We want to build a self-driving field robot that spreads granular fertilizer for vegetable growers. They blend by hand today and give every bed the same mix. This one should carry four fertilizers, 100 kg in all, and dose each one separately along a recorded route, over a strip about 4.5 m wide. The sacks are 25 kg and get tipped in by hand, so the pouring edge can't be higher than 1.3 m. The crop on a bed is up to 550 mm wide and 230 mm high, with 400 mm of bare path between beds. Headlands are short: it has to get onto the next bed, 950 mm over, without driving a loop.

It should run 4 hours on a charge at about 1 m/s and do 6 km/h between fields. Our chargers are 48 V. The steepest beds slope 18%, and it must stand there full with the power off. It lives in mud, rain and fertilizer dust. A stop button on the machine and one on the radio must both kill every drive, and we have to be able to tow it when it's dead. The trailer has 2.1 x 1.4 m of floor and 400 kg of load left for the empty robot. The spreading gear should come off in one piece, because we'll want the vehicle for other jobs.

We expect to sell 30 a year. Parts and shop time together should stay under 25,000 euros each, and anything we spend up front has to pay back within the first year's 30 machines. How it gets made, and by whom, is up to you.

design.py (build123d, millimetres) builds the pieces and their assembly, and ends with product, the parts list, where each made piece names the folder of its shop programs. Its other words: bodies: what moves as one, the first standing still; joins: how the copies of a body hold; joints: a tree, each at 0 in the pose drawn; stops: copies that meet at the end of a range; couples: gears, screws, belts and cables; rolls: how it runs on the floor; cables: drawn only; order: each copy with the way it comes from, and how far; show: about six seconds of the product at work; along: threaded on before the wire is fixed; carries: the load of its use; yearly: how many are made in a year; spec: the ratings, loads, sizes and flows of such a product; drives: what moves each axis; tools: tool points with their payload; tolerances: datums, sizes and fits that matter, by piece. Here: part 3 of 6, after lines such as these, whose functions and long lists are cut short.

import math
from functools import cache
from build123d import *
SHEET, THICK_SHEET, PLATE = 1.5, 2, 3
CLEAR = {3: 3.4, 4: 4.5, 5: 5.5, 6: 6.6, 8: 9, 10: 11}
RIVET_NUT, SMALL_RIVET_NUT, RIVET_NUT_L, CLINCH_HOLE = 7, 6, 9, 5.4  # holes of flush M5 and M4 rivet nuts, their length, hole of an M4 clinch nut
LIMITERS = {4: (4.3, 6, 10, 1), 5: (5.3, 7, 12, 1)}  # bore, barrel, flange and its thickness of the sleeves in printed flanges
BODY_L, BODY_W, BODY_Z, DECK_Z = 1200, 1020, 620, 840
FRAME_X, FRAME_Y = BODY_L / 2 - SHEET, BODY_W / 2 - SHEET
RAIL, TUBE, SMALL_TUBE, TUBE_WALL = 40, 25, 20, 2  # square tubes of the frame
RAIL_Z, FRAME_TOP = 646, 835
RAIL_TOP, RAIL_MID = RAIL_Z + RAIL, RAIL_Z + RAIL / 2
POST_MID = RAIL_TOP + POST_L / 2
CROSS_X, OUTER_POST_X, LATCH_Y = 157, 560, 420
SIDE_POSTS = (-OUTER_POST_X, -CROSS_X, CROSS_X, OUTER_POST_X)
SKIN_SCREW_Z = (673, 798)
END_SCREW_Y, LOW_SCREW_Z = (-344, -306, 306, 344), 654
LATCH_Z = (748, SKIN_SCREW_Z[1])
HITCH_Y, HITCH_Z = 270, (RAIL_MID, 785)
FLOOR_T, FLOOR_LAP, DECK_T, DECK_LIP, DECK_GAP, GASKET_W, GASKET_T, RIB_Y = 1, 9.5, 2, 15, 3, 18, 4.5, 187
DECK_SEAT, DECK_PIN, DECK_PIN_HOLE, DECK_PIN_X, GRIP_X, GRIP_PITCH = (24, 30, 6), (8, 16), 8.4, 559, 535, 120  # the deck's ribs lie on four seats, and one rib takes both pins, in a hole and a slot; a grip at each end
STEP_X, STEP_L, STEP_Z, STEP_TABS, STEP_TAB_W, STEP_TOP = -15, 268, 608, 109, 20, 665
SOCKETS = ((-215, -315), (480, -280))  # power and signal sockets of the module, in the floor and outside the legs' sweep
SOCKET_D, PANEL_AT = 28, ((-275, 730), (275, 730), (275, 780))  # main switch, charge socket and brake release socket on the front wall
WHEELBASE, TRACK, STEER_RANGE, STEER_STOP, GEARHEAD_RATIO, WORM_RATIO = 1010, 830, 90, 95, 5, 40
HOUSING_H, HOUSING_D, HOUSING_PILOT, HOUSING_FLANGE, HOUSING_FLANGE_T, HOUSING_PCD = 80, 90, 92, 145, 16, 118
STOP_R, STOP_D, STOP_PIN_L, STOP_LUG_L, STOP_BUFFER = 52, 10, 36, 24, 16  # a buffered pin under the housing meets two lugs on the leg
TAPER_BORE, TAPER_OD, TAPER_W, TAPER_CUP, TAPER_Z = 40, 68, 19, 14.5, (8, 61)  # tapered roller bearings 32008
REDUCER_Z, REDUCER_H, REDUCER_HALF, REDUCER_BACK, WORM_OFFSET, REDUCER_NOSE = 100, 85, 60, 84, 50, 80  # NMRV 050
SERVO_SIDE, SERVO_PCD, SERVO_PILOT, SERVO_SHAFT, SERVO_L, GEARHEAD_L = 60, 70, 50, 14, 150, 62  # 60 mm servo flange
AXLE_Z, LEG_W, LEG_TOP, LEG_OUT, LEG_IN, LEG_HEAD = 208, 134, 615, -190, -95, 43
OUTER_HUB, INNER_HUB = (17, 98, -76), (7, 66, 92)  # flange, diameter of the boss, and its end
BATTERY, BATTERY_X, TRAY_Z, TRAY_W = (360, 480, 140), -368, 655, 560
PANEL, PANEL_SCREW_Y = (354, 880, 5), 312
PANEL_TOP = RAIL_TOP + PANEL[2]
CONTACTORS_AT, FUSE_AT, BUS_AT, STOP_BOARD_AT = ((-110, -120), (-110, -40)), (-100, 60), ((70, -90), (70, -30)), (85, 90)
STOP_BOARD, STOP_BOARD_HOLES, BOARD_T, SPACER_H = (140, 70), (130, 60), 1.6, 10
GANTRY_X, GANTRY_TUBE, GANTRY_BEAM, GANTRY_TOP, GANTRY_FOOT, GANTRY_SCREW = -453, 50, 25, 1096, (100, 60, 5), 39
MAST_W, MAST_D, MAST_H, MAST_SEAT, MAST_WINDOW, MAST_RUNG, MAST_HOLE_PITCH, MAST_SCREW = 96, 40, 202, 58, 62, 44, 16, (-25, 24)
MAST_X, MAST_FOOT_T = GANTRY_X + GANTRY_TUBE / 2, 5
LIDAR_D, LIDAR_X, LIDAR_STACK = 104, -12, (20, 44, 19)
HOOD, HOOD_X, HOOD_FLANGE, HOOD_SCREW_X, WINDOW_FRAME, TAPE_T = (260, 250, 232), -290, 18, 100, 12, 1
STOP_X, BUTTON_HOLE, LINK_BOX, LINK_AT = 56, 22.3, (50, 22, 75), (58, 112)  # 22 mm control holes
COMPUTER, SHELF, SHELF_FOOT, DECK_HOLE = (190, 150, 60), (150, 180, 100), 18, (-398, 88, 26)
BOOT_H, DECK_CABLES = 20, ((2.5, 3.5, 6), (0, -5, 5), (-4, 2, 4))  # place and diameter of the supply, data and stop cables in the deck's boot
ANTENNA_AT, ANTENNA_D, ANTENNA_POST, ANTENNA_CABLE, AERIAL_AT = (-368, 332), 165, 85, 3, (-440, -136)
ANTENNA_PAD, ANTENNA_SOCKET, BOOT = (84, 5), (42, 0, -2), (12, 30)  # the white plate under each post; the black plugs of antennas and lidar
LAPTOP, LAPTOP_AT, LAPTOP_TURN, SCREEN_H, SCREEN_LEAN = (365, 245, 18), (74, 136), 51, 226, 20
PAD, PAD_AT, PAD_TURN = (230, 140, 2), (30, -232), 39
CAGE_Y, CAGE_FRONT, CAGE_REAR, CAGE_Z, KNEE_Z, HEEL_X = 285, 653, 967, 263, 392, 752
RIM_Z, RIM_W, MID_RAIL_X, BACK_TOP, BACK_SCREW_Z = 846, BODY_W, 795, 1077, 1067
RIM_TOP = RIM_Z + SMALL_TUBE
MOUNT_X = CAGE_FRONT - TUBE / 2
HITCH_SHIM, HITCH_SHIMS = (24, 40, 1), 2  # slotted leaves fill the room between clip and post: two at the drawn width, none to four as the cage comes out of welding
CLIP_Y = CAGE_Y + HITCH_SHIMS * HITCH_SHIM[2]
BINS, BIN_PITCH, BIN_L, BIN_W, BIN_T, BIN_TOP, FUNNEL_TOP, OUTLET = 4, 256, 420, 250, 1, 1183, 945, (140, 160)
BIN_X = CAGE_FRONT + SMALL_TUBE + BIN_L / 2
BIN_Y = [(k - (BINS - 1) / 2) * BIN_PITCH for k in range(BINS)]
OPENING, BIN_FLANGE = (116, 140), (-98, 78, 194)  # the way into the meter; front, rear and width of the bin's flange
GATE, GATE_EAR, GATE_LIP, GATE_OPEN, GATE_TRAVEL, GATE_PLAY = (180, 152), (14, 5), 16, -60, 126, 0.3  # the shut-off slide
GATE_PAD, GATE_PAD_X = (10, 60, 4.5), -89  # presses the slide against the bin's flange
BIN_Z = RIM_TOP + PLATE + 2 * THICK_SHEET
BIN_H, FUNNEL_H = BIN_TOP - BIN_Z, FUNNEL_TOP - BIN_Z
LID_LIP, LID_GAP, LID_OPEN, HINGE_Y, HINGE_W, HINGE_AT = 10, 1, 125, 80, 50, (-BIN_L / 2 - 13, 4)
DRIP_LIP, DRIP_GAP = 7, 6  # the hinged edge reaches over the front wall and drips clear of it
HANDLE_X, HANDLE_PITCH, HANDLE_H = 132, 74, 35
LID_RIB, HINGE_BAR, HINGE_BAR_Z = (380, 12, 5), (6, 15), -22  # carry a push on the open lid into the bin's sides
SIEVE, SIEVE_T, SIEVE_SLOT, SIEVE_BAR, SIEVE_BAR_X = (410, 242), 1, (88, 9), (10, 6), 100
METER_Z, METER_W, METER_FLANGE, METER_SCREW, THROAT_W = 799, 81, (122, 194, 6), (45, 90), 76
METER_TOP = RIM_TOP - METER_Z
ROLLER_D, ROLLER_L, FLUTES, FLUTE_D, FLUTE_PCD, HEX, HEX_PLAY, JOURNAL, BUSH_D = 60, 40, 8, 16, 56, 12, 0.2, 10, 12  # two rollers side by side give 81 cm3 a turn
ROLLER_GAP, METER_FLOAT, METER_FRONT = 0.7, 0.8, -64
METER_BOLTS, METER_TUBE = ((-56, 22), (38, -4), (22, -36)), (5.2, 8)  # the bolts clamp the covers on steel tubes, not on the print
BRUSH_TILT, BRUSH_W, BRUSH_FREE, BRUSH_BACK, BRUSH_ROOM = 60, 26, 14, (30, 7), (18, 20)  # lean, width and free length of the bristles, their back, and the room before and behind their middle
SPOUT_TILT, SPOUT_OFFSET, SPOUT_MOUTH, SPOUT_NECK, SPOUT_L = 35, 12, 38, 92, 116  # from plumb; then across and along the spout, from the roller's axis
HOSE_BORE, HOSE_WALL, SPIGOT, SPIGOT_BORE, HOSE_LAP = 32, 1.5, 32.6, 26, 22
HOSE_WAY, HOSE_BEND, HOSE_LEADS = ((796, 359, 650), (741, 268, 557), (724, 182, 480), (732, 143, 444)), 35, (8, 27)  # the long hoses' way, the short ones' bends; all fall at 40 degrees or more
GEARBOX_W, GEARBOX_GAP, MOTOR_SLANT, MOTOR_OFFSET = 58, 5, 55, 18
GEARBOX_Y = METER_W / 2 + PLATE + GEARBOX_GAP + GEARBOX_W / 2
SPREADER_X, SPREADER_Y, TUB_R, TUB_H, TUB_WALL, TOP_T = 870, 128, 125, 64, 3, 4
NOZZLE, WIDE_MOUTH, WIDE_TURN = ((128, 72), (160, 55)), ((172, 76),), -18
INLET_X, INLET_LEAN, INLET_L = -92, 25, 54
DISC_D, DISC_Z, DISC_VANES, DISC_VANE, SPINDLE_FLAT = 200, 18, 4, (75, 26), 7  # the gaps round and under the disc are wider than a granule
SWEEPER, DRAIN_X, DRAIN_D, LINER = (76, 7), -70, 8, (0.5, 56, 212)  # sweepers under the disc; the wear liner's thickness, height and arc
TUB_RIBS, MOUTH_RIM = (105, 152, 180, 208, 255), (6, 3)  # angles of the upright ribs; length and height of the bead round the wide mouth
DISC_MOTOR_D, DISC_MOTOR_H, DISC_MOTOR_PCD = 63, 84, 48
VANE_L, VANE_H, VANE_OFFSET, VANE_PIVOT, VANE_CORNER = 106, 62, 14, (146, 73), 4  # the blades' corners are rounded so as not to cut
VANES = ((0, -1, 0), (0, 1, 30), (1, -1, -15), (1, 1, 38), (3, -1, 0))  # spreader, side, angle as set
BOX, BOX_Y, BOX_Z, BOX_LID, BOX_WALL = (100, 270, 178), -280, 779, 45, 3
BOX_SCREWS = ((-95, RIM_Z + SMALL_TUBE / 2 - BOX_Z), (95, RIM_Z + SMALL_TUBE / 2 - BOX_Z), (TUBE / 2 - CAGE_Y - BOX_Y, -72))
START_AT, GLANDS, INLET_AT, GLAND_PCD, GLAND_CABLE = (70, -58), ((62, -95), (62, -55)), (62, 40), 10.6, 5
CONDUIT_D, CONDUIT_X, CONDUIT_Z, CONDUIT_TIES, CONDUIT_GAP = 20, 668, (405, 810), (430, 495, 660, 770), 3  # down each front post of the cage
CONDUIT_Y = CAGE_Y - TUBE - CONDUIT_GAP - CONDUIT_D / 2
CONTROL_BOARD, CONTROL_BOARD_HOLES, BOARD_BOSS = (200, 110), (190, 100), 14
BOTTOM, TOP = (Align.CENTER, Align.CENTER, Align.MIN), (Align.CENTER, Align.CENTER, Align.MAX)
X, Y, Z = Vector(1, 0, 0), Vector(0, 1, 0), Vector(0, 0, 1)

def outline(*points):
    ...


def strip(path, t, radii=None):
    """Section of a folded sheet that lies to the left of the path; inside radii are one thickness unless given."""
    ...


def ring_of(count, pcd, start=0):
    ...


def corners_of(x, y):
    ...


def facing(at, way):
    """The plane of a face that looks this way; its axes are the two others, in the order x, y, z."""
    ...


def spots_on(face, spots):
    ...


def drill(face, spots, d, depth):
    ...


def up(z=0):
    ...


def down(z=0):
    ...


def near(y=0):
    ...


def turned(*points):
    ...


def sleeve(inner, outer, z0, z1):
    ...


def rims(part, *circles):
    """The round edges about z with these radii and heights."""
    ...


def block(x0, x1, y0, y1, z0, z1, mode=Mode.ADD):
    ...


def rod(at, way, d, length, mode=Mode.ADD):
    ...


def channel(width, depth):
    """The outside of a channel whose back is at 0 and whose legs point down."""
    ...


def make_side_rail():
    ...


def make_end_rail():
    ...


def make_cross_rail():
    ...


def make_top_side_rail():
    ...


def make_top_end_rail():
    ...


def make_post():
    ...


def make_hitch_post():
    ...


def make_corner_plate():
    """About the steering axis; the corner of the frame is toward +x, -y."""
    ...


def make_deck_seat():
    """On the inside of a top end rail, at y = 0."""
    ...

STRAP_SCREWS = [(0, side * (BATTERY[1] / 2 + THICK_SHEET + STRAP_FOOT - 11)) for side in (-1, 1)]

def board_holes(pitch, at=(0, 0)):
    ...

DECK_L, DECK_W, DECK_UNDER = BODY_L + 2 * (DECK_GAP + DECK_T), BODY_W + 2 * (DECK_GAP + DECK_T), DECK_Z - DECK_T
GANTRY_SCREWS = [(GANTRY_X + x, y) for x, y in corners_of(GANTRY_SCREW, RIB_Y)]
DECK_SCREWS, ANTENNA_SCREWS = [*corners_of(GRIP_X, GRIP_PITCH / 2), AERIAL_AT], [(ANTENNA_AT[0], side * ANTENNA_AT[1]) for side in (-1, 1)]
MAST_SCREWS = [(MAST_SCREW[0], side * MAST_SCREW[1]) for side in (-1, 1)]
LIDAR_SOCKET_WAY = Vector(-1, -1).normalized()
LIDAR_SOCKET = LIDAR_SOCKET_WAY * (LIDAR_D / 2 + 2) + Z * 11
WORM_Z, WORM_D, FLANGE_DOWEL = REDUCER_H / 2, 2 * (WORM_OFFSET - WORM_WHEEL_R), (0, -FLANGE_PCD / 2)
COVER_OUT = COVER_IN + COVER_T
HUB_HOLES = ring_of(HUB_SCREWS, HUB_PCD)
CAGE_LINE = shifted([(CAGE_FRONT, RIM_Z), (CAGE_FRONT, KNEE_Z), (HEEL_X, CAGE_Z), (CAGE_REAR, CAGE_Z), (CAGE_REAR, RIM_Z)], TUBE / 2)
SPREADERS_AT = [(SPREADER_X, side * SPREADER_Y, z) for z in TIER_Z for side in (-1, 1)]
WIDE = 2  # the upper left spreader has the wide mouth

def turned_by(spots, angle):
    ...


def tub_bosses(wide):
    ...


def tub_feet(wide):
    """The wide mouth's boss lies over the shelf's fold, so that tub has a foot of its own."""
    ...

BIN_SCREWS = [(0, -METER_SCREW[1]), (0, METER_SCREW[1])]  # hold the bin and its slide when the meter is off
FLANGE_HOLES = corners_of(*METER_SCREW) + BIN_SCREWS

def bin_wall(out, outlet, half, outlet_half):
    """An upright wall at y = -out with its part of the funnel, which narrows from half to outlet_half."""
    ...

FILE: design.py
def make_bin_back():
    with BuildPart() as p:
        bin_wall(BIN_L / 2, OUTLET[0] / 2, BIN_W / 2, OUTLET[1] / 2)
    return p.part


def make_bin_front():
    with BuildPart() as p:
        bin_wall(BIN_L / 2, OUTLET[0] / 2, BIN_W / 2, OUTLET[1] / 2)
        drill(near(-BIN_L / 2), [(0, BACK_SCREW_Z - BIN_Z)], CLEAR[5], BIN_T)
    return p.part


def bin_flange():
    front, rear, width = BIN_FLANGE
    with BuildSketch() as flange:
        with Locations(((front + rear) / 2, 0)):
            RectangleRounded(rear - front, width, 4)
    extrude(flange.sketch, amount=THICK_SHEET)


def make_bin_floor():
    """A frame round the funnel's end."""
    with BuildPart() as p:
        bin_flange()
        with BuildSketch():
            RectangleRounded(*OPENING, 2)
        extrude(amount=THICK_SHEET, mode=Mode.SUBTRACT)
        drill(up(THICK_SHEET), FLANGE_HOLES, RIVET_NUT, THICK_SHEET)
    return p.part


def make_gate_guide():
    """Lies between seat plate and bin; the slide's ears run between its two ends."""
    half, ear = GATE[1] / 2 + GATE_PLAY, GATE[1] / 2 + GATE_EAR[1] + GATE_PLAY
    with BuildPart() as p:
        bin_flange()
        block(BIN_FLANGE[0], 0, -half, half, 0, THICK_SHEET, Mode.SUBTRACT)
        block(GATE_OPEN - GATE_EAR[0], GATE_OPEN + GATE_TRAVEL, -ear, ear, 0, THICK_SHEET, Mode.SUBTRACT)
        drill(up(THICK_SHEET), FLANGE_HOLES, CLEAR[5], THICK_SHEET)
    return p.part


def make_gate():
    """Its leading edge is on x = 0, and its grip is folded up at the front."""
    length, width = GATE
    with BuildPart() as p:
        extrude(Plane.XZ * strip([(-length, GATE_LIP), (-length, 0), (0, 0)], SHEET), amount=width / 2, both=True)
        block(-GATE_EAR[0], 0, -width / 2 - GATE_EAR[1], width / 2 + GATE_EAR[1], 0, SHEET)
        fillet(p.edges().filter_by(Axis.X).group_by(Axis.Z)[-1], 4)
    return p.part


def make_gate_pad():
    with BuildPart() as p:
        Box(*GATE_PAD, align=BOTTOM)
    return p.part


SIEVE_Z, SIEVE_SCREWS = FUNNEL_H + 2 * SIEVE_BAR[1], [(-SIEVE_BAR_X, 0), (SIEVE_BAR_X, 0)]


def make_sieve_bar():
    with BuildPart() as p:
        Box(BIN_W - 2 * BIN_T, *SIEVE_BAR)
        drill(up(SIEVE_BAR[1] / 2), [(0, 0)], 4, SIEVE_BAR[1])
    return p.part


def make_hinge_bar():
    with BuildPart() as p:
        Box(BIN_W - 2 * BIN_T, *HINGE_BAR)
    return p.part


def make_lid_rib():
    """Deepest at the hinge, at x = 0."""
    length, root, tip = LID_RIB
    with BuildPart() as p:
        extrude(Plane.XZ * outline((0, -root), (40, -root), (length, -tip), (length, 0), (0, 0)), amount=PLATE / 2, both=True)
    return p.part


def make_sieve():
    """Screwed down, as it guards the rollers."""
    with BuildPart() as p:
        with BuildSketch():
            RectangleRounded(*SIEVE, 10)
            with GridLocations(SIEVE_BAR_X, SIEVE_SLOT[1] + 7, 4, 14):
                Rectangle(*SIEVE_SLOT, mode=Mode.SUBTRACT)
        extrude(amount=SIEVE_T)
        drill(up(SIEVE_T), SIEVE_SCREWS, CLEAR[4], SIEVE_T)
    return p.part


def make_bin_lid():
    """Its underside is on z = 0; the hinged edge is at -x."""
    front, rear, half, corner = -BIN_L / 2 - DRIP_GAP - BIN_T, BIN_L / 2 + LID_GAP + BIN_T, BIN_W / 2 + LID_GAP + BIN_T, 2 * BIN_T + 0.5
    with BuildPart() as p:
        extrude(Plane.YZ.offset(front + corner) * Pos(0, BIN_T) * strip(channel(2 * half, LID_LIP), BIN_T), amount=rear - front - 2 * corner)
        extrude(Plane.XZ * strip([(rear, BIN_T - LID_LIP), (rear, BIN_T), (front, BIN_T), (front, BIN_T - DRIP_LIP)], BIN_T), amount=half - corner, both=True)
        drill(up(BIN_T), [(HANDLE_X, -HANDLE_PITCH / 2), (HANDLE_X, HANDLE_PITCH / 2)], CLEAR[6], BIN_T)
    return p.part


def make_handle(pitch):
    half = pitch / 2
    with BuildPart() as p:
        with BuildSketch(Plane.YZ) as bridge:
            Polygon((-half - 13, 0), (11 - half, 0), (15 - half, HANDLE_H - 7), (half - 15, HANDLE_H - 7), (half - 11, 0), (half + 13, 0), (half + 4, HANDLE_H), (-half - 4, HANDLE_H), align=None)
            fillet(bridge.vertices().filter_by_position(Axis.Y, 1, HANDLE_H), 5)
        extrude(amount=11, both=True)
        drill(down(), [(0, -half), (0, half)], 6, 14)
    return p.part


def make_hinge_leaf():
    """The half on the bin, cranked round the lid's lip, with the pin along y and a heel that stops the lid."""
    x, z = -BIN_L / 2 - HINGE_AT[0], -HINGE_AT[1]
    with BuildPart() as p:
        block(x - 2, x, -HINGE_W / 2, HINGE_W / 2, z - 32, z - 10)
        for y in (-HINGE_W / 2, HINGE_W / 4):
            rod((0, y, 0), Y, 8, HINGE_W / 4)
            extrude(Plane.XZ.offset(-y) * outline((-3, 0), (-3, z - 12), (x - 2, z - 24), (x - 2, z - 10), (3, z - 10), (3, 0)), amount=-HINGE_W / 4)
            with Locations(Rot(0, -LID_OPEN, 0)):
                block(0, 7.5, y, y + HINGE_W / 4, z + BIN_T + 2, 4)
        rod((0, -HINGE_W / 2, 0), Y, 4, HINGE_W)
    return p.part


def make_hinge_flap():
    z = BIN_T - HINGE_AT[1]
    with BuildPart() as p:
        block(5.7, 30, -HINGE_W / 2, HINGE_W / 2, z, z + 2)
        block(0, 6, 0.2 - HINGE_W / 4, HINGE_W / 4 - 0.2, z, z + 2)
        rod((0, 0.2 - HINGE_W / 4, 0), Y, 8, HINGE_W / 2 - 0.4)
        rod((0, -HINGE_W / 2, 0), Y, 4.1, HINGE_W, Mode.SUBTRACT)
    return p.part


# Meter; the top of the rollers runs toward -x, under the brush

SPOUT_WAY = Vector(-math.sin(math.radians(SPOUT_TILT)), 0, -math.cos(math.radians(SPOUT_TILT)))
SPOUT_DOWN = SPOUT_WAY.cross(Y)
SPOUT_ROOT = SPOUT_DOWN * SPOUT_OFFSET
MOTOR_WAY = Vector(-math.cos(math.radians(MOTOR_SLANT)), 0, -math.sin(math.radians(MOTOR_SLANT)))
MOTOR_ROOT = MOTOR_WAY.cross(Y) * MOTOR_OFFSET
BRUSH_WAY = Z.rotate(Axis.Y, -BRUSH_TILT)
BRUSH_ROOT = ROLLER_D / 2 + BRUSH_FREE
CHUTE = (-32, 26)  # its roof and floor at the spout's mouth, across the spout


def in_spout(across, on):
    point = SPOUT_DOWN * across + SPOUT_WAY * on
    return point.X, point.Z


def at_brush(before, out):
    point = Y.cross(BRUSH_WAY) * before + BRUSH_WAY * out
    return point.X, point.Z


def meter_side():
    top = ROLLER_D / 2 + 3
    with BuildSketch() as side:
        Polygon((METER_FRONT, top), (METER_FRONT, 12), in_spout(CHUTE[0] - 4, SPOUT_MOUTH), in_spout(CHUTE[1] + 4, SPOUT_MOUTH), (28, -46), (45, -12), (45, 4), (30, top), align=None)
    return side.sketch


def spout_sections(wall, width):
    """The flat mouth under the rollers, and the square neck."""
    with BuildSketch(Plane(SPOUT_WAY * SPOUT_MOUTH, x_dir=SPOUT_DOWN, z_dir=SPOUT_WAY)) as mouth:
        with Locations((sum(CHUTE) / 2, 0)):
            Rectangle(CHUTE[1] - CHUTE[0] + 2 * wall, width)
    with BuildSketch(Plane(SPOUT_ROOT + SPOUT_WAY * SPOUT_NECK, x_dir=SPOUT_DOWN, z_dir=SPOUT_WAY)) as neck:
        side = SPIGOT_BORE / math.sqrt(2) + (SPIGOT + 1 - SPIGOT_BORE / math.sqrt(2)) * bool(wall)
        Rectangle(side, side)
    return [mouth.sketch, neck.sketch]


def flared(side_view, low_half, low, top_half):
    """A side view that widens at 45 degrees toward the flange."""
    with BuildPart() as p:
        extrude(Plane.XZ * outline(*side_view), amount=top_half, both=True)
        edge = [(low_half, 0), (low_half, low), (top_half, low + top_half - low_half), (top_half, METER_TOP + 1)]
        extrude(Plane.YZ * outline(*edge, *[(-y, z) for y, z in edge[::-1]]), amount=METER_FLANGE[0], both=True, mode=Mode.INTERSECT)
    return p.part


def make_meter_housing():
    """Its mouth takes the whole opening of the bin; from the brush to the spout no wall comes within 9 mm of the rollers."""
    top, half, throat, lip, end = METER_TOP, METER_W / 2, THROAT_W / 2, OPENING[0] / 2, METER_FLANGE[0] / 2
    before, behind = BRUSH_ROOM
    waist, back = ROLLER_D / 2 + 3, BRUSH_BACK[0] / 2 + 0.2
    shell = flared([(METER_FRONT, waist), (30, waist), (end, top - 3), (end, top), (-end, top), (-end, top - 6)], half, waist + 0.5, half + top - waist - 0.5)
    mouth = flared([(-lip, top), at_brush(before, BRUSH_ROOT), (0, 0), (22, 15), (22, top - lip + 22), (lip, top)], throat, top - OPENING[1] / 2 + throat, OPENING[1] / 2)
    with BuildPart() as p:
        extrude(Plane.XZ * meter_side(), amount=half, both=True)
        add(shell)
        with BuildSketch(Plane.XY.offset(top)):
            RectangleRounded(*METER_FLANGE[:2], 6)
        extrude(amount=-METER_FLANGE[2])
        loft(spout_sections(4, METER_W))
        rod(SPOUT_ROOT + SPOUT_WAY * SPOUT_NECK, SPOUT_WAY, SPIGOT, SPOUT_L - SPOUT_NECK)
        rod((0, -half, 0), Y, ROLLER_D + 2 * ROLLER_GAP, METER_W, Mode.SUBTRACT)
        add(mouth, mode=Mode.SUBTRACT)
        room = [at_brush(before, 0), at_brush(before, BRUSH_ROOT), at_brush(-behind, BRUSH_ROOT), in_spout(CHUTE[0], SPOUT_MOUTH), in_spout(CHUTE[1], SPOUT_MOUTH), in_spout(CHUTE[1] + 2, 8)]
        extrude(Plane.XZ * outline(*room), amount=throat, both=True, mode=Mode.SUBTRACT)
        slot = [at_brush(side * back, BRUSH_ROOT + out) for side, out in ((1, -1), (1, BRUSH_BACK[1] + 0.15), (-1, BRUSH_BACK[1] + 0.15), (-1, -1))]
        extrude(Plane.XZ * outline(*slot), amount=throat, both=True, mode=Mode.SUBTRACT)
        loft(spout_sections(0, THROAT_W), mode=Mode.SUBTRACT)
        rod(SPOUT_ROOT + SPOUT_WAY * SPOUT_MOUTH, SPOUT_WAY, SPIGOT_BORE, SPOUT_L, Mode.SUBTRACT)
        drill(near(-half), METER_BOLTS, METER_TUBE[1] + 0.2, METER_W)
        drill(up(top), corners_of(*METER_SCREW), LIMITERS[5][1] + 0.3, METER_FLANGE[2])
        for x, y in BIN_SCREWS:
            block(x - 7, x + 7, y - math.copysign(7, y), math.copysign(METER_FLANGE[1], y), top - METER_FLANGE[2], top, Mode.SUBTRACT)
    return p.part


def make_meter_cover():
    with BuildPart() as p:
        extrude(Plane.XZ * meter_side(), amount=PLATE / 2, both=True)
        fillet(p.edges().filter_by(Axis.Y), 5)
        drill(near(-PLATE / 2), METER_BOLTS, METER_TUBE[0], PLATE)
        drill(near(-PLATE / 2), [(0, 0)], BUSH_D, PLATE)
    return p.part


def make_meter_tube():
    with BuildPart() as p:
        sleeve(METER_TUBE[0] / 2, METER_TUBE[1] / 2, -METER_W / 2, METER_W / 2)
        chamfer(rims(p.part, *[(METER_TUBE[1] / 2, end * METER_W / 2) for end in (-1, 1)]), 0.3)
    return p.part


def make_meter_roller():
    with BuildPart() as p:
        with BuildSketch():
            Circle(ROLLER_D / 2)
            with PolarLocations(FLUTE_PCD / 2, FLUTES, start_angle=180 / FLUTES):
                Circle(FLUTE_D / 2, mode=Mode.SUBTRACT)
            RegularPolygon((HEX + HEX_PLAY) / 2, 6, major_radius=False, mode=Mode.SUBTRACT)
        extrude(amount=ROLLER_L / 2, both=True)
    return p.part


SHAFT_ENDS = (-METER_W / 2 - PLATE - 6, GEARBOX_Y + 10)
SHAFT_FLAT = (GEARBOX_Y - GEARBOX_W / 2 - 2, JOURNAL / 2 - 1)


def make_meter_shaft():
    journal = JOURNAL / 2 - 0.02
    with BuildPart() as p:
        turned((0, SHAFT_ENDS[0]), (journal, SHAFT_ENDS[0]), (journal, SHAFT_ENDS[1]), (0, SHAFT_ENDS[1]))
        chamfer(p.edges().filter_by(GeomType.CIRCLE), 0.6)
        with BuildSketch():
            RegularPolygon(HEX / 2, 6, major_radius=False)
        extrude(amount=(METER_W - METER_FLOAT) / 2, both=True)
        block(-JOURNAL, JOURNAL, SHAFT_FLAT[1], JOURNAL, SHAFT_FLAT[0], SHAFT_ENDS[1], Mode.SUBTRACT)
    return p.part


def make_meter_bush():
    with BuildPart() as p:
        sleeve(JOURNAL / 2, BUSH_D / 2 + 0.03, -PLATE, 0)
        sleeve(JOURNAL / 2, JOURNAL / 2 + 4, 0, 1)
    return p.part


def make_meter_brush():
    """Trimmed to the roller over 51 degrees, more than a flute and a land, so that no stop leaves a way from bin to spout. Only its back is held, and the bristles bend over a proud granule."""
    back = BRUSH_BACK[0] / 2
    side = [(BRUSH_W / 2, ROLLER_D / 4), (BRUSH_W / 2, BRUSH_ROOT), (back, BRUSH_ROOT), (back, BRUSH_ROOT + BRUSH_BACK[1])]
    with BuildPart() as p:
        extrude(Plane.XZ * outline(*[at_brush(*corner) for corner in side], *[at_brush(-u, v) for u, v in side[::-1]]), amount=THROAT_W / 2 - 0.3, both=True)
        drill(near(-THROAT_W / 2), [(0, 0)], ROLLER_D + 0.4, THROAT_W)
    return p.part


def make_meter_gearbox():
    """Alike on both faces, with three legs and a hollow output."""
    reach = GEARBOX_W / 2 + GEARBOX_GAP
    with BuildPart() as p:
        with BuildSketch(Plane.XZ):
            Circle(31)
            with Locations((MOTOR_ROOT.X, MOTOR_ROOT.Z)):
                RectangleRounded(68, 38, 5, rotation=MOTOR_SLANT)
        extrude(amount=GEARBOX_W / 2 - 6, both=True)
        rod((0, -GEARBOX_W / 2, 0), Y, 30, GEARBOX_W)
        rod(MOTOR_ROOT + MOTOR_WAY * 33, MOTOR_WAY, 58, 7)
        for x, z in METER_BOLTS:
            rod((x, -reach, z), Y, 12, 2 * reach)
            with Locations(Rot(0, -math.degrees(math.atan2(z, x)), 0)):
                block(20, math.hypot(x, z), -18, 18, -4, 4)
        for side in (-1, 1):
            drill(facing((0, side * reach, 0), Y * side), METER_BOLTS, 5, 16)
        drill(near(-GEARBOX_W / 2), [(0, 0)], 18.1, GEARBOX_W)
        rod((0, -8.1, 0), Y, 30, 16.2, Mode.SUBTRACT)
    return p.part


def make_meter_output():
    with BuildPart() as p:
        Cylinder(9, GEARBOX_W)
        Cylinder(14.5, 16)
        with BuildSketch():
            Circle(JOURNAL / 2)
            with Locations((0, SHAFT_FLAT[1] + 0.02)):
                Rectangle(JOURNAL, JOURNAL, align=(Align.CENTER, Align.MIN), mode=Mode.SUBTRACT)
        extrude(amount=GEARBOX_W / 2, both=True, mode=Mode.SUBTRACT)
    return p.part


def make_meter_motor():
    with BuildPart() as p:
        turned((0, 40), (29, 40), (29, 110), (26, 114), (0, 114))
        with Locations((0, 0, 40)), PolarLocations(29, 4, start_angle=45):  # tie rods
            Cylinder(2.5, 72, align=BOTTOM)
    return p.part

def make_meter_encoder():
    with BuildPart() as p:
        turned((0, 114), (25, 114), (25, 120), (21, 120), (21, 164), (25, 164), (25, 172), (0, 172))
        with Locations((0, 0, 142)), PolarLocations(22, 6):
            Cylinder(2.5, 46)
        sleeve(20, 25, 128, 132)
    return p.part


def make_encoder_cap():
    with BuildPart() as p:
        Cylinder(22, 32, align=BOTTOM)
        fillet(rims(p.part, (22, 32)), 7)
        for d, reach in ((20, 23), (10, 25)):  # a boss with a screw head on each side
            rod((-reach, 0, 14), X, d, 2 * reach)
    return p.part


# Spreaders

TUB_TOP, TUB_FLOOR = TUB_H + TOP_T, TUB_WALL + 2
INLET_WAY = Vector(-math.sin(math.radians(INLET_LEAN)), 0, math.cos(math.radians(INLET_LEAN)))
INLET_ROOT = Vector(INLET_X, 0, TUB_TOP)


def tub_plan(wide, inset=0):
    """The round casing and its mouth; inset by the wall it is the room inside, open at the mouth."""
    radius = TUB_R - inset
    mouth = [(x, y - inset) for x, y in (WIDE_MOUTH if wide else NOZZLE)]
    angle = math.atan2(mouth[0][1], mouth[0][0]) + math.acos(radius / math.hypot(*mouth[0]))
    side = [(radius * math.cos(angle), radius * math.sin(angle)), *mouth, *[(mouth[-1][0] + 2, mouth[-1][1])] * bool(inset)]
    side = [turned_by(points, WIDE_TURN * wide) for points in (side, [(x, -y) for x, y in side], [(-radius, 0)])]
    with BuildSketch() as plan:
        with BuildLine():
            Polyline(*side[0], *side[1][::-1])
            ThreePointArc(side[0][0], side[2][0], side[1][0])
        make_face()
    return plan.face() if plan.face().normal_at().Z > 0 else -plan.face()


def wall_end(wide):
    """The angle at which the round wall lets the granules go, along its tangent and out of the mouth."""
    x, y = (WIDE_MOUTH if wide else NOZZLE)[0]
    return math.floor(360 + WIDE_TURN * wide - math.degrees(math.atan2(y, x) + math.acos((TUB_R - TUB_WALL) / math.hypot(x, y))))


def make_wear_liner():
    """Takes the granules that the vanes throw at the wall, whichever way the disc turns."""
    t, height, arc = LINER
    with BuildPart() as p:
        with BuildSketch(Plane.XZ):
            with Locations((TUB_R - TUB_WALL - t / 2, height / 2)):
                Rectangle(t, height)
        revolve(axis=Axis.Z, revolution_arc=arc)
    return p.part


def mouth_rim(z0, z1):
    (x, y), (length, height) = WIDE_MOUTH[0], MOUTH_RIM
    with BuildSketch(Plane.XY.offset(z0)) as rim:
        with Locations(Rot(0, 0, WIDE_TURN) * Pos(x - length / 2, 0)):
            RectangleRounded(length, 2 * (y + height), 2.5)
    extrude(rim.sketch, amount=z1 - z0)


def tub(wide):
    extrude(tub_plan(wide), amount=TUB_H)
    if wide:
        mouth_rim(0, TUB_H)
    with Locations(*sorted({*tub_bosses(wide), *tub_feet(wide)})):
        Cylinder(5.5, TUB_H, align=BOTTOM)
    with Locations(*[Rot(0, 0, angle) * Pos(TUB_R, 0) for angle in TUB_RIBS]):
        Box(4, 4, TUB_H, align=BOTTOM)
    for band in ([(-1, 0), (2, 0), (2, 4), (-1, 7)], [(-1, TUB_H - 7), (2, TUB_H - 4), (2, TUB_H), (-1, TUB_H)]):  # raised bands along both edges
        revolve(Rot(0, 0, 120) * (Plane.XZ * outline(*[(TUB_R + r, z) for r, z in band])), Axis.Z, wall_end(wide) - 120)
    extrude(Pos(0, 0, TUB_FLOOR) * tub_plan(wide, TUB_WALL), amount=TUB_H, mode=Mode.SUBTRACT)
    drill(down(), [(DRAIN_X, 0)], DRAIN_D, TUB_FLOOR)
    drill(up(TUB_H), tub_bosses(wide), 3.3, 16)
    drill(down(), tub_feet(wide), 3.3, 18)


def make_spreader_tub():
    with BuildPart() as p:
        tub(False)
    return p.part


def make_wide_tub():
    with BuildPart() as p:
        tub(True)
    return p.part


def tub_top(wide):
    pivots = [] if wide else [(VANE_PIVOT[0], side * VANE_PIVOT[1]) for side in (-1, 1)]
    extrude(Pos(0, 0, TUB_H) * tub_plan(wide), amount=TOP_T)
    if wide:
        mouth_rim(TUB_H, TUB_TOP + MOUTH_RIM[1])
    with Locations((0, 0, TUB_H)):
        with Locations(*tub_bosses(wide)):
            Cylinder(5.5, TOP_T, align=BOTTOM)
        for x, y in pivots:
            with Locations((x, y)):
                Cylinder(10, TOP_T, align=BOTTOM)
    turned((DISC_MOTOR_D / 2 + 0.5, TUB_TOP), (DISC_MOTOR_D / 2 + 12, TUB_TOP), (DISC_MOTOR_D / 2 + 4, TUB_TOP + 14), (DISC_MOTOR_D / 2 + 0.5, TUB_TOP + 14))
    sleeve(66, 69, TUB_TOP, TUB_TOP + 7)
    with Locations((0, 0, TUB_TOP)), PolarLocations(78, 6, start_angle=30):  # ribs
        Box(82, 3, 5, align=BOTTOM)
    rod(INLET_ROOT - INLET_WAY * 12, INLET_WAY, SPIGOT, INLET_L + 12)
    rod(INLET_ROOT - INLET_WAY * 12, INLET_WAY, HOSE_BORE + 10, INLET_L + 11 - HOSE_LAP)
    split(bisect_by=Plane.XY.offset(TUB_H))
    rod(INLET_ROOT - INLET_WAY * 20, INLET_WAY, SPIGOT_BORE, INLET_L + 20, Mode.SUBTRACT)
    drill(up(TUB_TOP), tub_bosses(wide), CLEAR[4] + 0.1, TOP_T)
    drill(up(TUB_TOP), ring_of(4, DISC_MOTOR_PCD, 45), LIMITERS[4][1] + 0.3, TOP_T)
    drill(up(TUB_TOP), [(0, 0)], 22.3, TOP_T)
    if pivots:
        drill(up(TUB_TOP), pivots, CLEAR[5] + 0.1, TOP_T)


def make_spreader_top():
    with BuildPart() as p:
        tub_top(False)
    return p.part


def make_wide_top():
    with BuildPart() as p:
        tub_top(True)
    return p.part


def make_disc_motor():
    with BuildPart() as p:
        turned((6.05, -3), (11, -3), (11, 0), (DISC_MOTOR_D / 2, 0), (DISC_MOTOR_D / 2, DISC_MOTOR_H - 4), (DISC_MOTOR_D / 2 - 4, DISC_MOTOR_H), (0, DISC_MOTOR_H), (0, 70), (18, 70), (18, 12), (6.05, 12))
        rod((0, 0, DISC_MOTOR_H - 14), -X, 12, DISC_MOTOR_D / 2 + 6)
        rod((0, 0, 12), Z, 36, 58, Mode.SUBTRACT)
        drill(down(), ring_of(4, DISC_MOTOR_PCD, 45), 4, 9)
    return p.part


def spindle_end(clearance):
    with BuildSketch() as end:
        Circle(4 + clearance)
        with Locations((0, SPINDLE_FLAT - 4 + clearance)):
            Rectangle(10, 4, align=(Align.CENTER, Align.MIN), mode=Mode.SUBTRACT)
    return end.sketch


def make_disc_spindle():
    """Armature and shaft; the shaft ends in a shoulder and an M8 thread with a flat."""
    shoulder = DISC_Z + THICK_SHEET - TUB_TOP
    with BuildPart() as p:
        turned((0, shoulder), (6, shoulder), (6, 12.1), (17.5, 12.1), (17.5, 69.9), (0, 69.9))
        extrude(Pos(0, 0, shoulder) * spindle_end(0), amount=-THICK_SHEET - 10.5)
    return p.part


def make_spreader_disc():
    with BuildPart() as p:
        with BuildSketch():
            Circle(DISC_D / 2)
            add(spindle_end(0.1), mode=Mode.SUBTRACT)
        extrude(amount=THICK_SHEET)
    return p.part


def make_disc_vane():
    length, height = DISC_VANE
    with BuildPart() as p:
        extrude(Plane.XZ * outline((0, 0), (length, 0), (length, height), (height, height), (0, height / 3)), amount=THICK_SHEET / 2, both=True)
    return p.part


def make_disc_sweeper():
    with BuildPart() as p:
        block(0, SWEEPER[0], -THICK_SHEET / 2, THICK_SHEET / 2, -SWEEPER[1], 0)
    return p.part


def deflector(side):
    """About its pivot: an ear on the spreader's top, and the blade that hangs beside the nozzle."""
    blade = side * VANE_OFFSET
    path = [(-side * 9, 0), (blade, 0), (blade, -VANE_H)][::side]
    extrude(Plane.YZ.offset(-8) * strip(path, SHEET), amount=24)
    block(-8, VANE_L - 8, blade, blade + side * SHEET, -VANE_H, -5)
    drill(up(SHEET), [(0, 0)], CLEAR[5], SHEET)


def free_corners(blade):
    return [e for e in blade.edges().filter_by(Axis.Y) if e.center().X > VANE_L / 2 or e.center().Z < 1 - VANE_H]


def make_left_deflector():
    with BuildPart() as p:
        deflector(-1)
        fillet(free_corners(p), VANE_CORNER)
    return p.part


def make_right_deflector():
    with BuildPart() as p:
        deflector(1)
        fillet(free_corners(p), VANE_CORNER)
    return p.part


def hose_ends(bin_y, spreader):
    return Vector(BIN_X, bin_y, METER_Z) + SPOUT_ROOT + SPOUT_WAY * SPOUT_L, Vector(SPREADERS_AT[spreader]) + INLET_ROOT + INLET_WAY * INLET_L


def hose(bin_y, spreader, via=()):
    """From a meter's spout, at the origin, to a spreader's inlet."""
    start, end = hose_ends(bin_y, spreader)
    end = end - start
    with BuildLine() as path:
        if via:
            Line(SPOUT_WAY * -HOSE_LAP, SPOUT_WAY * 2)
            Spline(SPOUT_WAY * 2, *[Vector(p) - start for p in via], end + INLET_WAY * 2, tangents=(SPOUT_WAY, -INLET_WAY))
            Line(end + INLET_WAY * 2, end - INLET_WAY * HOSE_LAP)
        else:
            FilletPolyline(SPOUT_WAY * -HOSE_LAP, SPOUT_WAY * HOSE_LEADS[0], end + INLET_WAY * HOSE_LEADS[1], end - INLET_WAY * HOSE_LAP, radius=HOSE_BEND)
    with BuildSketch(Plane(SPOUT_WAY * -HOSE_LAP, z_dir=SPOUT_WAY)) as section:
        Circle(HOSE_BORE / 2 + HOSE_WALL)
        Circle(HOSE_BORE / 2, mode=Mode.SUBTRACT)
    sweep(section.sketch, path.wire())


def make_short_hose():
    with BuildPart() as p:
        hose(BIN_Y[1], 2)
    return p.part


def make_long_hose(side):
    with BuildPart() as p:
        hose(side * BIN_Y[-1], (side + 1) // 2, [(x, side * y, z) for x, y, z in HOSE_WAY])
    return p.part


def make_hose_clip():
    inside = HOSE_BORE / 2 + HOSE_WALL
    with BuildPart() as p:
        sleeve(inside, inside + 0.7, -4.5, 4.5)
        block(-9, 9, inside + 0.3, inside + 8, -4.5, 4.5)
    return p.part


# Control box; its back is on x = 0


def box_plan(grow):
    with BuildSketch(Plane.YZ) as plan:
        RectangleRounded(BOX[1] + 2 * grow, BOX[2] + 2 * grow, 9 + grow)
    return plan.sketch


BOARD_Z = -4
CATCH_Y = (-84, 84)


def make_control_box():
    depth, width, height = BOX
    with BuildPart() as p:
        extrude(box_plan(0), amount=depth)
        extrude(Pos(depth, 0, 0) * box_plan(2.5), amount=-6)
        extrude(Pos(BOX_WALL, 0, 0) * box_plan(-BOX_WALL), amount=depth, mode=Mode.SUBTRACT)
        for y, z in board_holes(CONTROL_BOARD_HOLES, (0, BOARD_Z)):
            rod((0, y, z), X, 7, BOARD_BOSS)
        drill(facing((BOARD_BOSS, 0, 0), X), board_holes(CONTROL_BOARD_HOLES, (0, BOARD_Z)), 3, 9)
        drill(facing((0, 0, 0), -X), BOX_SCREWS, CLEAR[5], BOX_WALL)
        drill(near(-width / 2), [START_AT], BUTTON_HOLE, BOX_WALL)
        drill(down(-height / 2), GLANDS, 25.3, BOX_WALL)
        drill(down(-height / 2), [INLET_AT], SOCKET_D + 0.5, BOX_WALL)
    return p.part


def make_control_box_lid():
    """With two hinge clips on top and two catches below, which hook behind the box's rim."""
    half = BOX[2] / 2
    with BuildPart() as p:
        extrude(box_plan(0), amount=BOX_LID)
        fillet(p.edges().group_by(Axis.X)[-1], 5)
        extrude(box_plan(2.5), amount=16)
        extrude(box_plan(-BOX_WALL), amount=BOX_LID - BOX_WALL, mode=Mode.SUBTRACT)
        for y in CATCH_Y:
            for side in (-1, 1):
                hook = [(14, 2), (14, 5), (-12, 5), (-12, 3.2), (-6.05, 1.9), (-6.05, 2.7), (8, 2.7), (8, 2)]
                extrude(Plane.XZ.offset(-y) * outline(*[(x, side * (half + z)) for x, z in hook][::side]), amount=13, both=True)
            rod((6, y - 13, half + 8), Y, 10, 26)
    return p.part


def tie(radius):
    sleeve(radius, radius + 1.2, -2.4, 2.4)
    block(-3, 3, -radius - 5, -radius - 0.6, -3, 3)


def make_cable_tie(radius):
    with BuildPart() as p:
        tie(radius)
    return p.part


def make_conduit_tie():
    """With its adhesive base, toward +y."""
    radius = CONDUIT_D / 2
    with BuildPart() as p:
        tie(radius)
        block(-7, 7, radius + 0.6, radius + CONDUIT_GAP, -10, 10)
    return p.part


def make_conduit():
    with BuildPart() as p:
        sleeve(CONDUIT_D / 2 - 1.5, CONDUIT_D / 2, *CONDUIT_Z)
    return p.part


def make_start_button():
    with BuildPart() as p:
        turned((0, -30), (11, -30), (11, 0), (17, 0), (17, 10), (15, 13), (0, 13))
    return p.part


def make_start_cap():
    with BuildPart() as p:
        Cylinder(12.5, 3, align=BOTTOM)
        fillet(rims(p.part, (12.5, 3)), 1.5)
    return p.part


# Standard fasteners

CAP_HEAD = {3: (5.5, 2.5), 4: (7, 3), 5: (8.5, 4), 6: (10, 5), 6.35: (9.5, 4.76), 8: (13, 6), 10: (16, 8)}
BUTTON_HEAD = {4: (7.6, 2.2, 2.5), 5: (9.5, 2.75, 3), 6: (10.5, 3.3, 4)}


def hexagon(across, z0, z1, mode=Mode.ADD):
    with BuildSketch(Plane.XY.offset(z0)) as section:
        RegularPolygon(across / 2, 6, major_radius=False)
    extrude(section.sketch, amount=z1 - z0, mode=mode)


@cache
def make_cap_screw(d, length):
    head, key = CAP_HEAD[d]
    with BuildPart() as p:
        turned((0, -length), (d / 2, -length), (d / 2, 0), (head / 2, 0), (head / 2, 0.9 * d), (head / 2 - 0.1 * d, d), (0, d))
        hexagon(key, 0.45 * d, d, Mode.SUBTRACT)
    return p.part


@cache
def make_button_screw(d, length):
    head, height, key = BUTTON_HEAD[d]
    with BuildPart() as p:
        turned((0, -length), (d / 2, -length), (d / 2, 0), (head / 2, 0), (head / 2, 0.2 * height), (0.38 * head, 0.7 * height), (0.25 * head, height), (0, height))
        hexagon(key, 0.4 * height, height, Mode.SUBTRACT)
    return p.part


def make_tapping_screw(d, length):
    with BuildPart() as p:
        turned((0, -length), (0.4, -length), (d / 2, 3.4 - length), (d / 2, 0), (4, 0), (4, 2), (2.6, 3.5), (0, 3.5))
    return p.part


def make_hex_bolt(d, length, across, height):
    with BuildPart() as p:
        hexagon(across, 0, height)
        Cylinder(d / 2, length, align=TOP)
    return p.part


@cache
def make_nut(d, across, height, collar=0):
    with BuildPart() as p:
        hexagon(across, 0, height)
        revolve(Plane.XZ * outline((0, 0), (across / 2, 0), (0.6 * across, 0.07 * across), (0.6 * across, height), (0, height)), Axis.Z, mode=Mode.INTERSECT)
        Cylinder(0.45 * across, height + collar, align=BOTTOM)
        drill(up(height + collar), [(0, 0)], d, height + collar)
    return p.part


def make_washer(bore, outside, thickness):
    with BuildPart() as p:
        sleeve(bore / 2, outside / 2, 0, thickness)
    return p.part


def make_dowel(d, length):
    with BuildPart() as p:
        Cylinder(d / 2, length, align=BOTTOM)
        chamfer(p.edges().filter_by(GeomType.CIRCLE), d / 10)
    return p.part


def make_wing_nut():
    with BuildPart() as p:
        Cone(5, 4, 6.5, align=BOTTOM)
        extrude(Plane.XZ * outline((-3, 2), (3, 2), (12.5, 11), (9, 13), (3, 6.5), (-3, 6.5), (-9, 13), (-12.5, 11)), amount=1, both=True)
        drill(up(6.5), [(0, 0)], 5, 6.5)
    return p.part


def make_clinch_nut():
    with BuildPart() as p:
        turned((2, -0.9), (CLINCH_HOLE / 2, -0.9), (CLINCH_HOLE / 2, 0), (3.95, 0), (3.95, 2), (2, 2))
    return p.part


def make_rivet_nut(d, hole):
    with BuildPart() as p:
        sleeve(d / 2, hole / 2, -RIVET_NUT_L, 0)
        chamfer(rims(p.part, (hole / 2, -RIVET_NUT_L)), 0.4)
    return p.part


def make_limiter(d, length):
    """A flanged sleeve that takes a screw's pull off a printed flange."""
    bore, barrel, flange, t = LIMITERS[d]
    with BuildPart() as p:
        turned((bore / 2, -length), (barrel / 2, -length), (barrel / 2, 0), (flange / 2, 0), (flange / 2, t), (bore / 2, t))
    return p.part


def make_grommet(d, wall, cable=0):
    """Open, or closed by a membrane that grips one cable."""
    hole = d / 2
    with BuildPart() as p:
        turned((hole - 2, -2), (hole + 1.5, -2), (hole + 2.5, 0), (hole, 0), (hole, wall), (hole + 2.5, wall), (hole + 1.5, wall + 2), (hole - 2, wall + 2))
        if cable:
            sleeve(cable / 2, hole - 1, 0, wall)
    return p.part


def make_deck_boot():
    """Stands clear of the water on the deck; its top grips each cable."""
    hole = DECK_HOLE[2] / 2
    with BuildPart() as p:
        turned((hole - 2, -2), (hole + 1.5, -2), (hole + 2.5, 0), (hole, 0), (hole, DECK_T), (hole + 2.5, DECK_T), (hole, DECK_T + 3), (hole - 1, BOOT_H), (0, BOOT_H), (0, BOOT_H - 3), (hole - 3, BOOT_H - 3))
        for x, y, d in DECK_CABLES:
            drill(up(BOOT_H), [(x, y)], d, 3)
    return p.part


def make_spacer():
    with BuildPart() as p:
        hexagon(5.5, 0, SPACER_H)
        Cylinder(1.5, 5, align=TOP)
        drill(up(SPACER_H), [(0, 0)], 3, 7)
    return p.part


# Places


def copies(piece, places):
    return [place * piece for place in places]


def aim(at, way):
    """The place of a screw whose head points this way."""
    return Plane(Vector(at), z_dir=Vector(way)).location


def lay(a, b, side):
    """The place of a tube whose middle line runs from a to b, with its +y toward side."""
    a, b = Vector(a), Vector(b)
    return Plane((a + b) / 2, x_dir=b - a, z_dir=(b - a).cross(Vector(side))).location


def within(outer, inner):
    return [a * b for a in outer for b in inner]


FLIP, UPRIGHT = Rot(0, 180, 0), Rot(0, -90, 0)
SIDES, ENDS = [Rot(0, 0, 0), Rot(0, 0, 180)], [Rot(0, 0, -90), Rot(0, 0, 90)]  # left, right; front, rear
CORNERS = corners_of(WHEELBASE / 2, TRACK / 2)
CORNER_NAMES = ["front left", "rear left", "front right", "rear right"]
MOUNTS = [Pos(x, y, BODY_Z) * Rot(0, 0, turn) for (x, y), turn in zip(CORNERS, (270, 0, 180, 90))]
LEGS = [Pos(x, y) * Rot(0, 0, 180 * (y > 0)) for x, y in CORNERS]
STEMS = within(LEGS, [Pos(0, 0, BODY_Z)])
REDUCERS = [stem * Pos(0, 0, REDUCER_Z) * (Pos(0, 0, REDUCER_H) * FLIP if x * y > 0 else Pos()) for stem, (x, y) in zip(STEMS, CORNERS)]  # two lie upside down, so that all motors point along the body
TORQUE_ARMS = [Pos(x, y, BODY_Z + REDUCER_Z) * Rot(0, 0, 180 * (x < 0)) for x, y in CORNERS]
WORMS = [Plane((reducer * Pos(-REDUCER_NOSE, WORM_OFFSET, WORM_Z)).position, x_dir=Y * math.copysign(1, x), z_dir=X * x).location for reducer, (x, _) in zip(REDUCERS, CORNERS)]
SERVOS = within(WORMS, [Pos(0, 0, -GEARHEAD_L)])
STOP_PINS = within(STEMS, [Pos(0, -STOP_R, HOUSING_FLANGE_T - STOP_PIN_L)])
HUBS = within(LEGS, [Pos(0, 0, AXLE_Z) * Rot(-90, 0, 0)])
WHEEL_SIDES = within(HUBS, [FLIP, Pos()])  # outer, inner
RING_GEAR_SEATS = within(HUBS, spots_on(up(COVER_OUT + INNER_HUB[0]), HUB_HOLES))
TAPERS = [Pos(0, 0, TAPER_Z[0]), Pos(0, 0, TAPER_Z[1] + TAPER_W) * FLIP]
LATCHES = within(ENDS, [Pos(y, -BODY_L / 2) for y in (-LATCH_Y, LATCH_Y)])
STEPS = within(SIDES, [Pos(STEP_X, -BODY_W / 2, STEP_Z)])
DECK_SEATS = within(ENDS, [Pos(y, TUBE - FRAME_X, DECK_UNDER - SMALL_TUBE) for y in (-RIB_Y, RIB_Y)])
FRONT_PANEL = [aim((-BODY_L / 2, y, z), -X) for y, z in PANEL_AT]
TOW_EYES = [Plane((-BODY_L / 2, y, RAIL_MID), x_dir=Y, z_dir=-X).location for y in (-HITCH_Y, HITCH_Y)]
FLOOR_SOCKETS = [aim((x, y, RAIL_Z - FLOOR_T), -Z) for x, y in SOCKETS]
TRAY = Pos(BATTERY_X + 0.25, 0, TRAY_Z)
MAST, HOOD_AT = Pos(MAST_X, 0, GANTRY_TOP), Pos(HOOD_X, 0, DECK_Z)
LIDAR = MAST * Pos(LIDAR_X, 0, MAST_H)
ANTENNAS = [Pos(x, y, DECK_Z + ANTENNA_PAD[1]) for x, y in ANTENNA_SCREWS]
ANTENNA_PLUGS, LIDAR_PLUG = within(ANTENNAS, [Pos(0, 0, ANTENNA_POST) * aim(ANTENNA_SOCKET, -Z)]), LIDAR * aim(LIDAR_SOCKET, LIDAR_SOCKET_WAY)
LAPTOP_PLACE, PAD_PLACE = Pos(*LAPTOP_AT, DECK_Z) * Rot(0, 0, LAPTOP_TURN), Pos(*PAD_AT, DECK_Z) * Rot(0, 0, PAD_TURN)
MOUSE, BRICK = PAD_PLACE * Pos(-58, -38, PAD[2]) * Rot(0, 0, 8), PAD_PLACE * Pos(58, -26, PAD[2])
CAGE_SIDES = [Pos(0, side * (CAGE_Y - TUBE / 2)) for side in (-1, 1)]
CAGE_TUBES = [lay((a.X, 0, a.Y), (b.X, 0, b.Y), (a.Y - b.Y, 0, b.X - a.X)) for a, b in zip(CAGE_LINE, CAGE_LINE[1:])]
RIM_X, RIM_Y, RIM_MID = (CAGE_FRONT + SMALL_TUBE / 2, CAGE_REAR - SMALL_TUBE / 2), (RIM_W - SMALL_TUBE) / 2, RIM_Z + SMALL_TUBE / 2
CLIPS = [Pos(BODY_L / 2, side * CLIP_Y, z) * Rot(90 + 90 * side, 0, 0) for side in (-1, 1) for z in HITCH_Z]
LOWER_CLIPS, UPPER_CLIPS = CLIPS[::2], CLIPS[1::2]
SHIMS = [Plane((MOUNT_X, side * (CAGE_Y + n * HITCH_SHIM[2]), z), x_dir=X * -side, z_dir=Y * side).location for n in range(HITCH_SHIMS) for side in (-1, 1) for z in HITCH_Z]
BIN_PLACES = [Pos(BIN_X, y, BIN_Z) for y in BIN_Y]
SEATS = [Pos(BIN_X, y, RIM_TOP + PLATE) for y in BIN_Y]
LIDS = within(BIN_PLACES, [Pos(0, 0, BIN_H)])
HINGES = within(LIDS, [Pos(HINGE_AT[0], y, HINGE_AT[1]) for y in (-HINGE_Y, HINGE_Y)])
METERS, MOTOR_SIDES = [Pos(BIN_X, y, METER_Z) for y in BIN_Y], [math.copysign(1, y) for y in BIN_Y]  # the motors stand outboard
ROLLERS = [meter * Rot(-90 * side, 0, 0) for meter, side in zip(METERS, MOTOR_SIDES)]
GEARBOXES = [meter * Pos(0, side * GEARBOX_Y) for meter, side in zip(METERS, MOTOR_SIDES)]
METER_MOTORS = within(GEARBOXES, [Plane(MOTOR_ROOT, x_dir=Y, z_dir=MOTOR_WAY).location])
SPREADERS = [Pos(at) for at in SPREADERS_AT]
NOZZLED = [place for k, place in enumerate(SPREADERS) if k != WIDE]
FED = (0, 2, 3, 1)  # the spreader that each bin feeds
SPOUTS, INLETS = zip(*[hose_ends(y, k) for y, k in zip(BIN_Y, FED)])
PIVOTS = [SPREADERS[k] * Pos(VANE_PIVOT[0], side * VANE_PIVOT[1], TUB_TOP) * Rot(0, 0, angle) for k, side, angle in VANES]
CONDUITS = [Pos(CONDUIT_X, side * CONDUIT_Y) * Rot(0, 0, 90 - 90 * side) for side in (-1, 1)]
BOX_AT = Pos(CAGE_REAR, BOX_Y, BOX_Z)
START = BOX_AT * aim((START_AT[0], -BOX[1] / 2, START_AT[1]), -Y)
GLAND_PLACES = within([BOX_AT], spots_on(down(-BOX[2] / 2), GLANDS))
BOX_SOCKET = BOX_AT * aim((*INLET_AT, -BOX[2] / 2), -Z)
CONTROL_BOARD_AT = BOX_AT * Plane((BOARD_BOSS, 0, BOARD_Z), x_dir=Y, z_dir=X).location
STOP_BOARD_PLACE = Pos(*STOP_BOARD_AT, PANEL_TOP + SPACER_H)
RIVET_NUTS = [  # each with the copy that it is set in
    *zip(within([TRAY], spots_on(up(THICK_SHEET), STRAP_SCREWS)), ["Battery tray-1"] * 2),
    *zip(spots_on(up(RAIL_TOP), corners_of(CROSS_X, PANEL_SCREW_Y)), ["Cross rail-1", "Cross rail-2"] * 2),
    *zip(spots_on(up(DECK_UNDER), GANTRY_SCREWS), ["Deck rib-1"] * 2 + ["Deck rib-2"] * 2),
    *zip(within([MAST], spots_on(up(), MAST_SCREWS)), ["Gantry beam-1"] * 2),
    *zip(within([BOX_AT], spots_on(facing((0, 0, 0), X), BOX_SCREWS)), ["Rim rear-1"] * 2 + ["Cage rear post-1"]),
    *[(aim((BIN_X - BIN_L / 2, y, BACK_SCREW_Z), X), "Back rail-1") for y in BIN_Y],
    *[(place * spot, f"Bin floor-{k + 1}") for k, place in enumerate(BIN_PLACES) for spot in spots_on(down(-THICK_SHEET), FLANGE_HOLES)],
]
RAIL_SCREWS = [(x, SKIN_SCREW_Z[0]) for x in SIDE_POSTS] + [(STEP_X + x, LOW_SCREW_Z) for x in (-STEP_TABS, STEP_TABS)]
SKIN_NUTS = [
    *[(side * spot, f"Side rail-{k + 1}") for k, side in enumerate(SIDES) for spot in spots_on(near(-FRAME_Y), RAIL_SCREWS)],
    *[(end * spot, f"End rail-{k + 1}") for k, end in enumerate(ENDS) for spot in spots_on(near(-FRAME_X), [(y, LOW_SCREW_Z) for y in END_SCREW_Y])],
    *[(place, f"Post-{n + 1}") for n, place in enumerate(within(SIDES, spots_on(near(-FRAME_Y), [(x, SKIN_SCREW_Z[1]) for x in SIDE_POSTS])))],
    *[(latch * spot, f"Post-{2 * len(SIDE_POSTS) + n + 1}") for n, latch in enumerate(LATCHES) for spot in spots_on(near(SHEET), [(0, z) for z in LATCH_Z])],
]
GANTRY_SEATS = spots_on(up(DECK_Z + GANTRY_FOOT[2]), GANTRY_SCREWS)
BOX_SEATS = within([BOX_AT], spots_on(facing((BOX_WALL, 0, 0), X), BOX_SCREWS))
METER_SEATS = within(METERS, spots_on(down(METER_TOP - METER_FLANGE[2]), corners_of(*METER_SCREW)))
DISC_MOTOR_SEATS = within(SPREADERS, spots_on(down(TUB_H), ring_of(4, DISC_MOTOR_PCD, 45)))

if __name__ == "__main__":
    m4, m4_short, m6 = make_button_screw(4, 10), make_button_screw(4, 8), make_button_screw(6, 16)
    ring_nut, tapping = make_nut(22, 28, 5), make_tapping_screw(4.2, 16)
    assembly = Compound(children=[
        *copies(make_side_rail(), within(SIDES, [Pos(0, RAIL / 2 - FRAME_Y, RAIL_MID)])),  # Side rail
        *copies(make_end_rail(), within(ENDS, [Pos(0, RAIL / 2 - FRAME_X, RAIL_MID)])),  # End rail
        *copies(make_cross_rail(), within(ENDS, [Pos(0, -CROSS_X, RAIL_MID)])),  # Cross rail
        *copies(make_post(), within(SIDES, [Pos(x, TUBE / 2 - FRAME_Y, POST_MID) * UPRIGHT for x in SIDE_POSTS]) + within(LATCHES, [Pos(0, SHEET + TUBE / 2, POST_MID) * UPRIGHT])),  # Post
        *copies(make_hitch_post(), [ENDS[1] * Pos(y, RAIL / 2 - FRAME_X, POST_MID) * UPRIGHT for y in (-HITCH_Y, HITCH_Y)]),  # Hitch post
        *copies(make_top_side_rail(), within(SIDES, [Pos(0, TUBE / 2 - FRAME_Y, FRAME_TOP - TUBE / 2)])),  # Top side rail
        *copies(make_top_end_rail(), within(ENDS, [Pos(0, TUBE / 2 - FRAME_X, FRAME_TOP - TUBE / 2)])),  # Top end rail
        *copies(make_deck_seat(), DECK_SEATS),  # Deck seat
        *copies(make_dowel(*DECK_PIN), within(DECK_SEATS[1:3], [Pos(0, FRAME_X - TUBE - DECK_PIN_X, -DECK_SEAT[2])])),  # Deck pin
        *copies(make_corner_plate(), within(MOUNTS, [Pos(0, 0, HOUSING_FLANGE_T)])),  # Corner plate
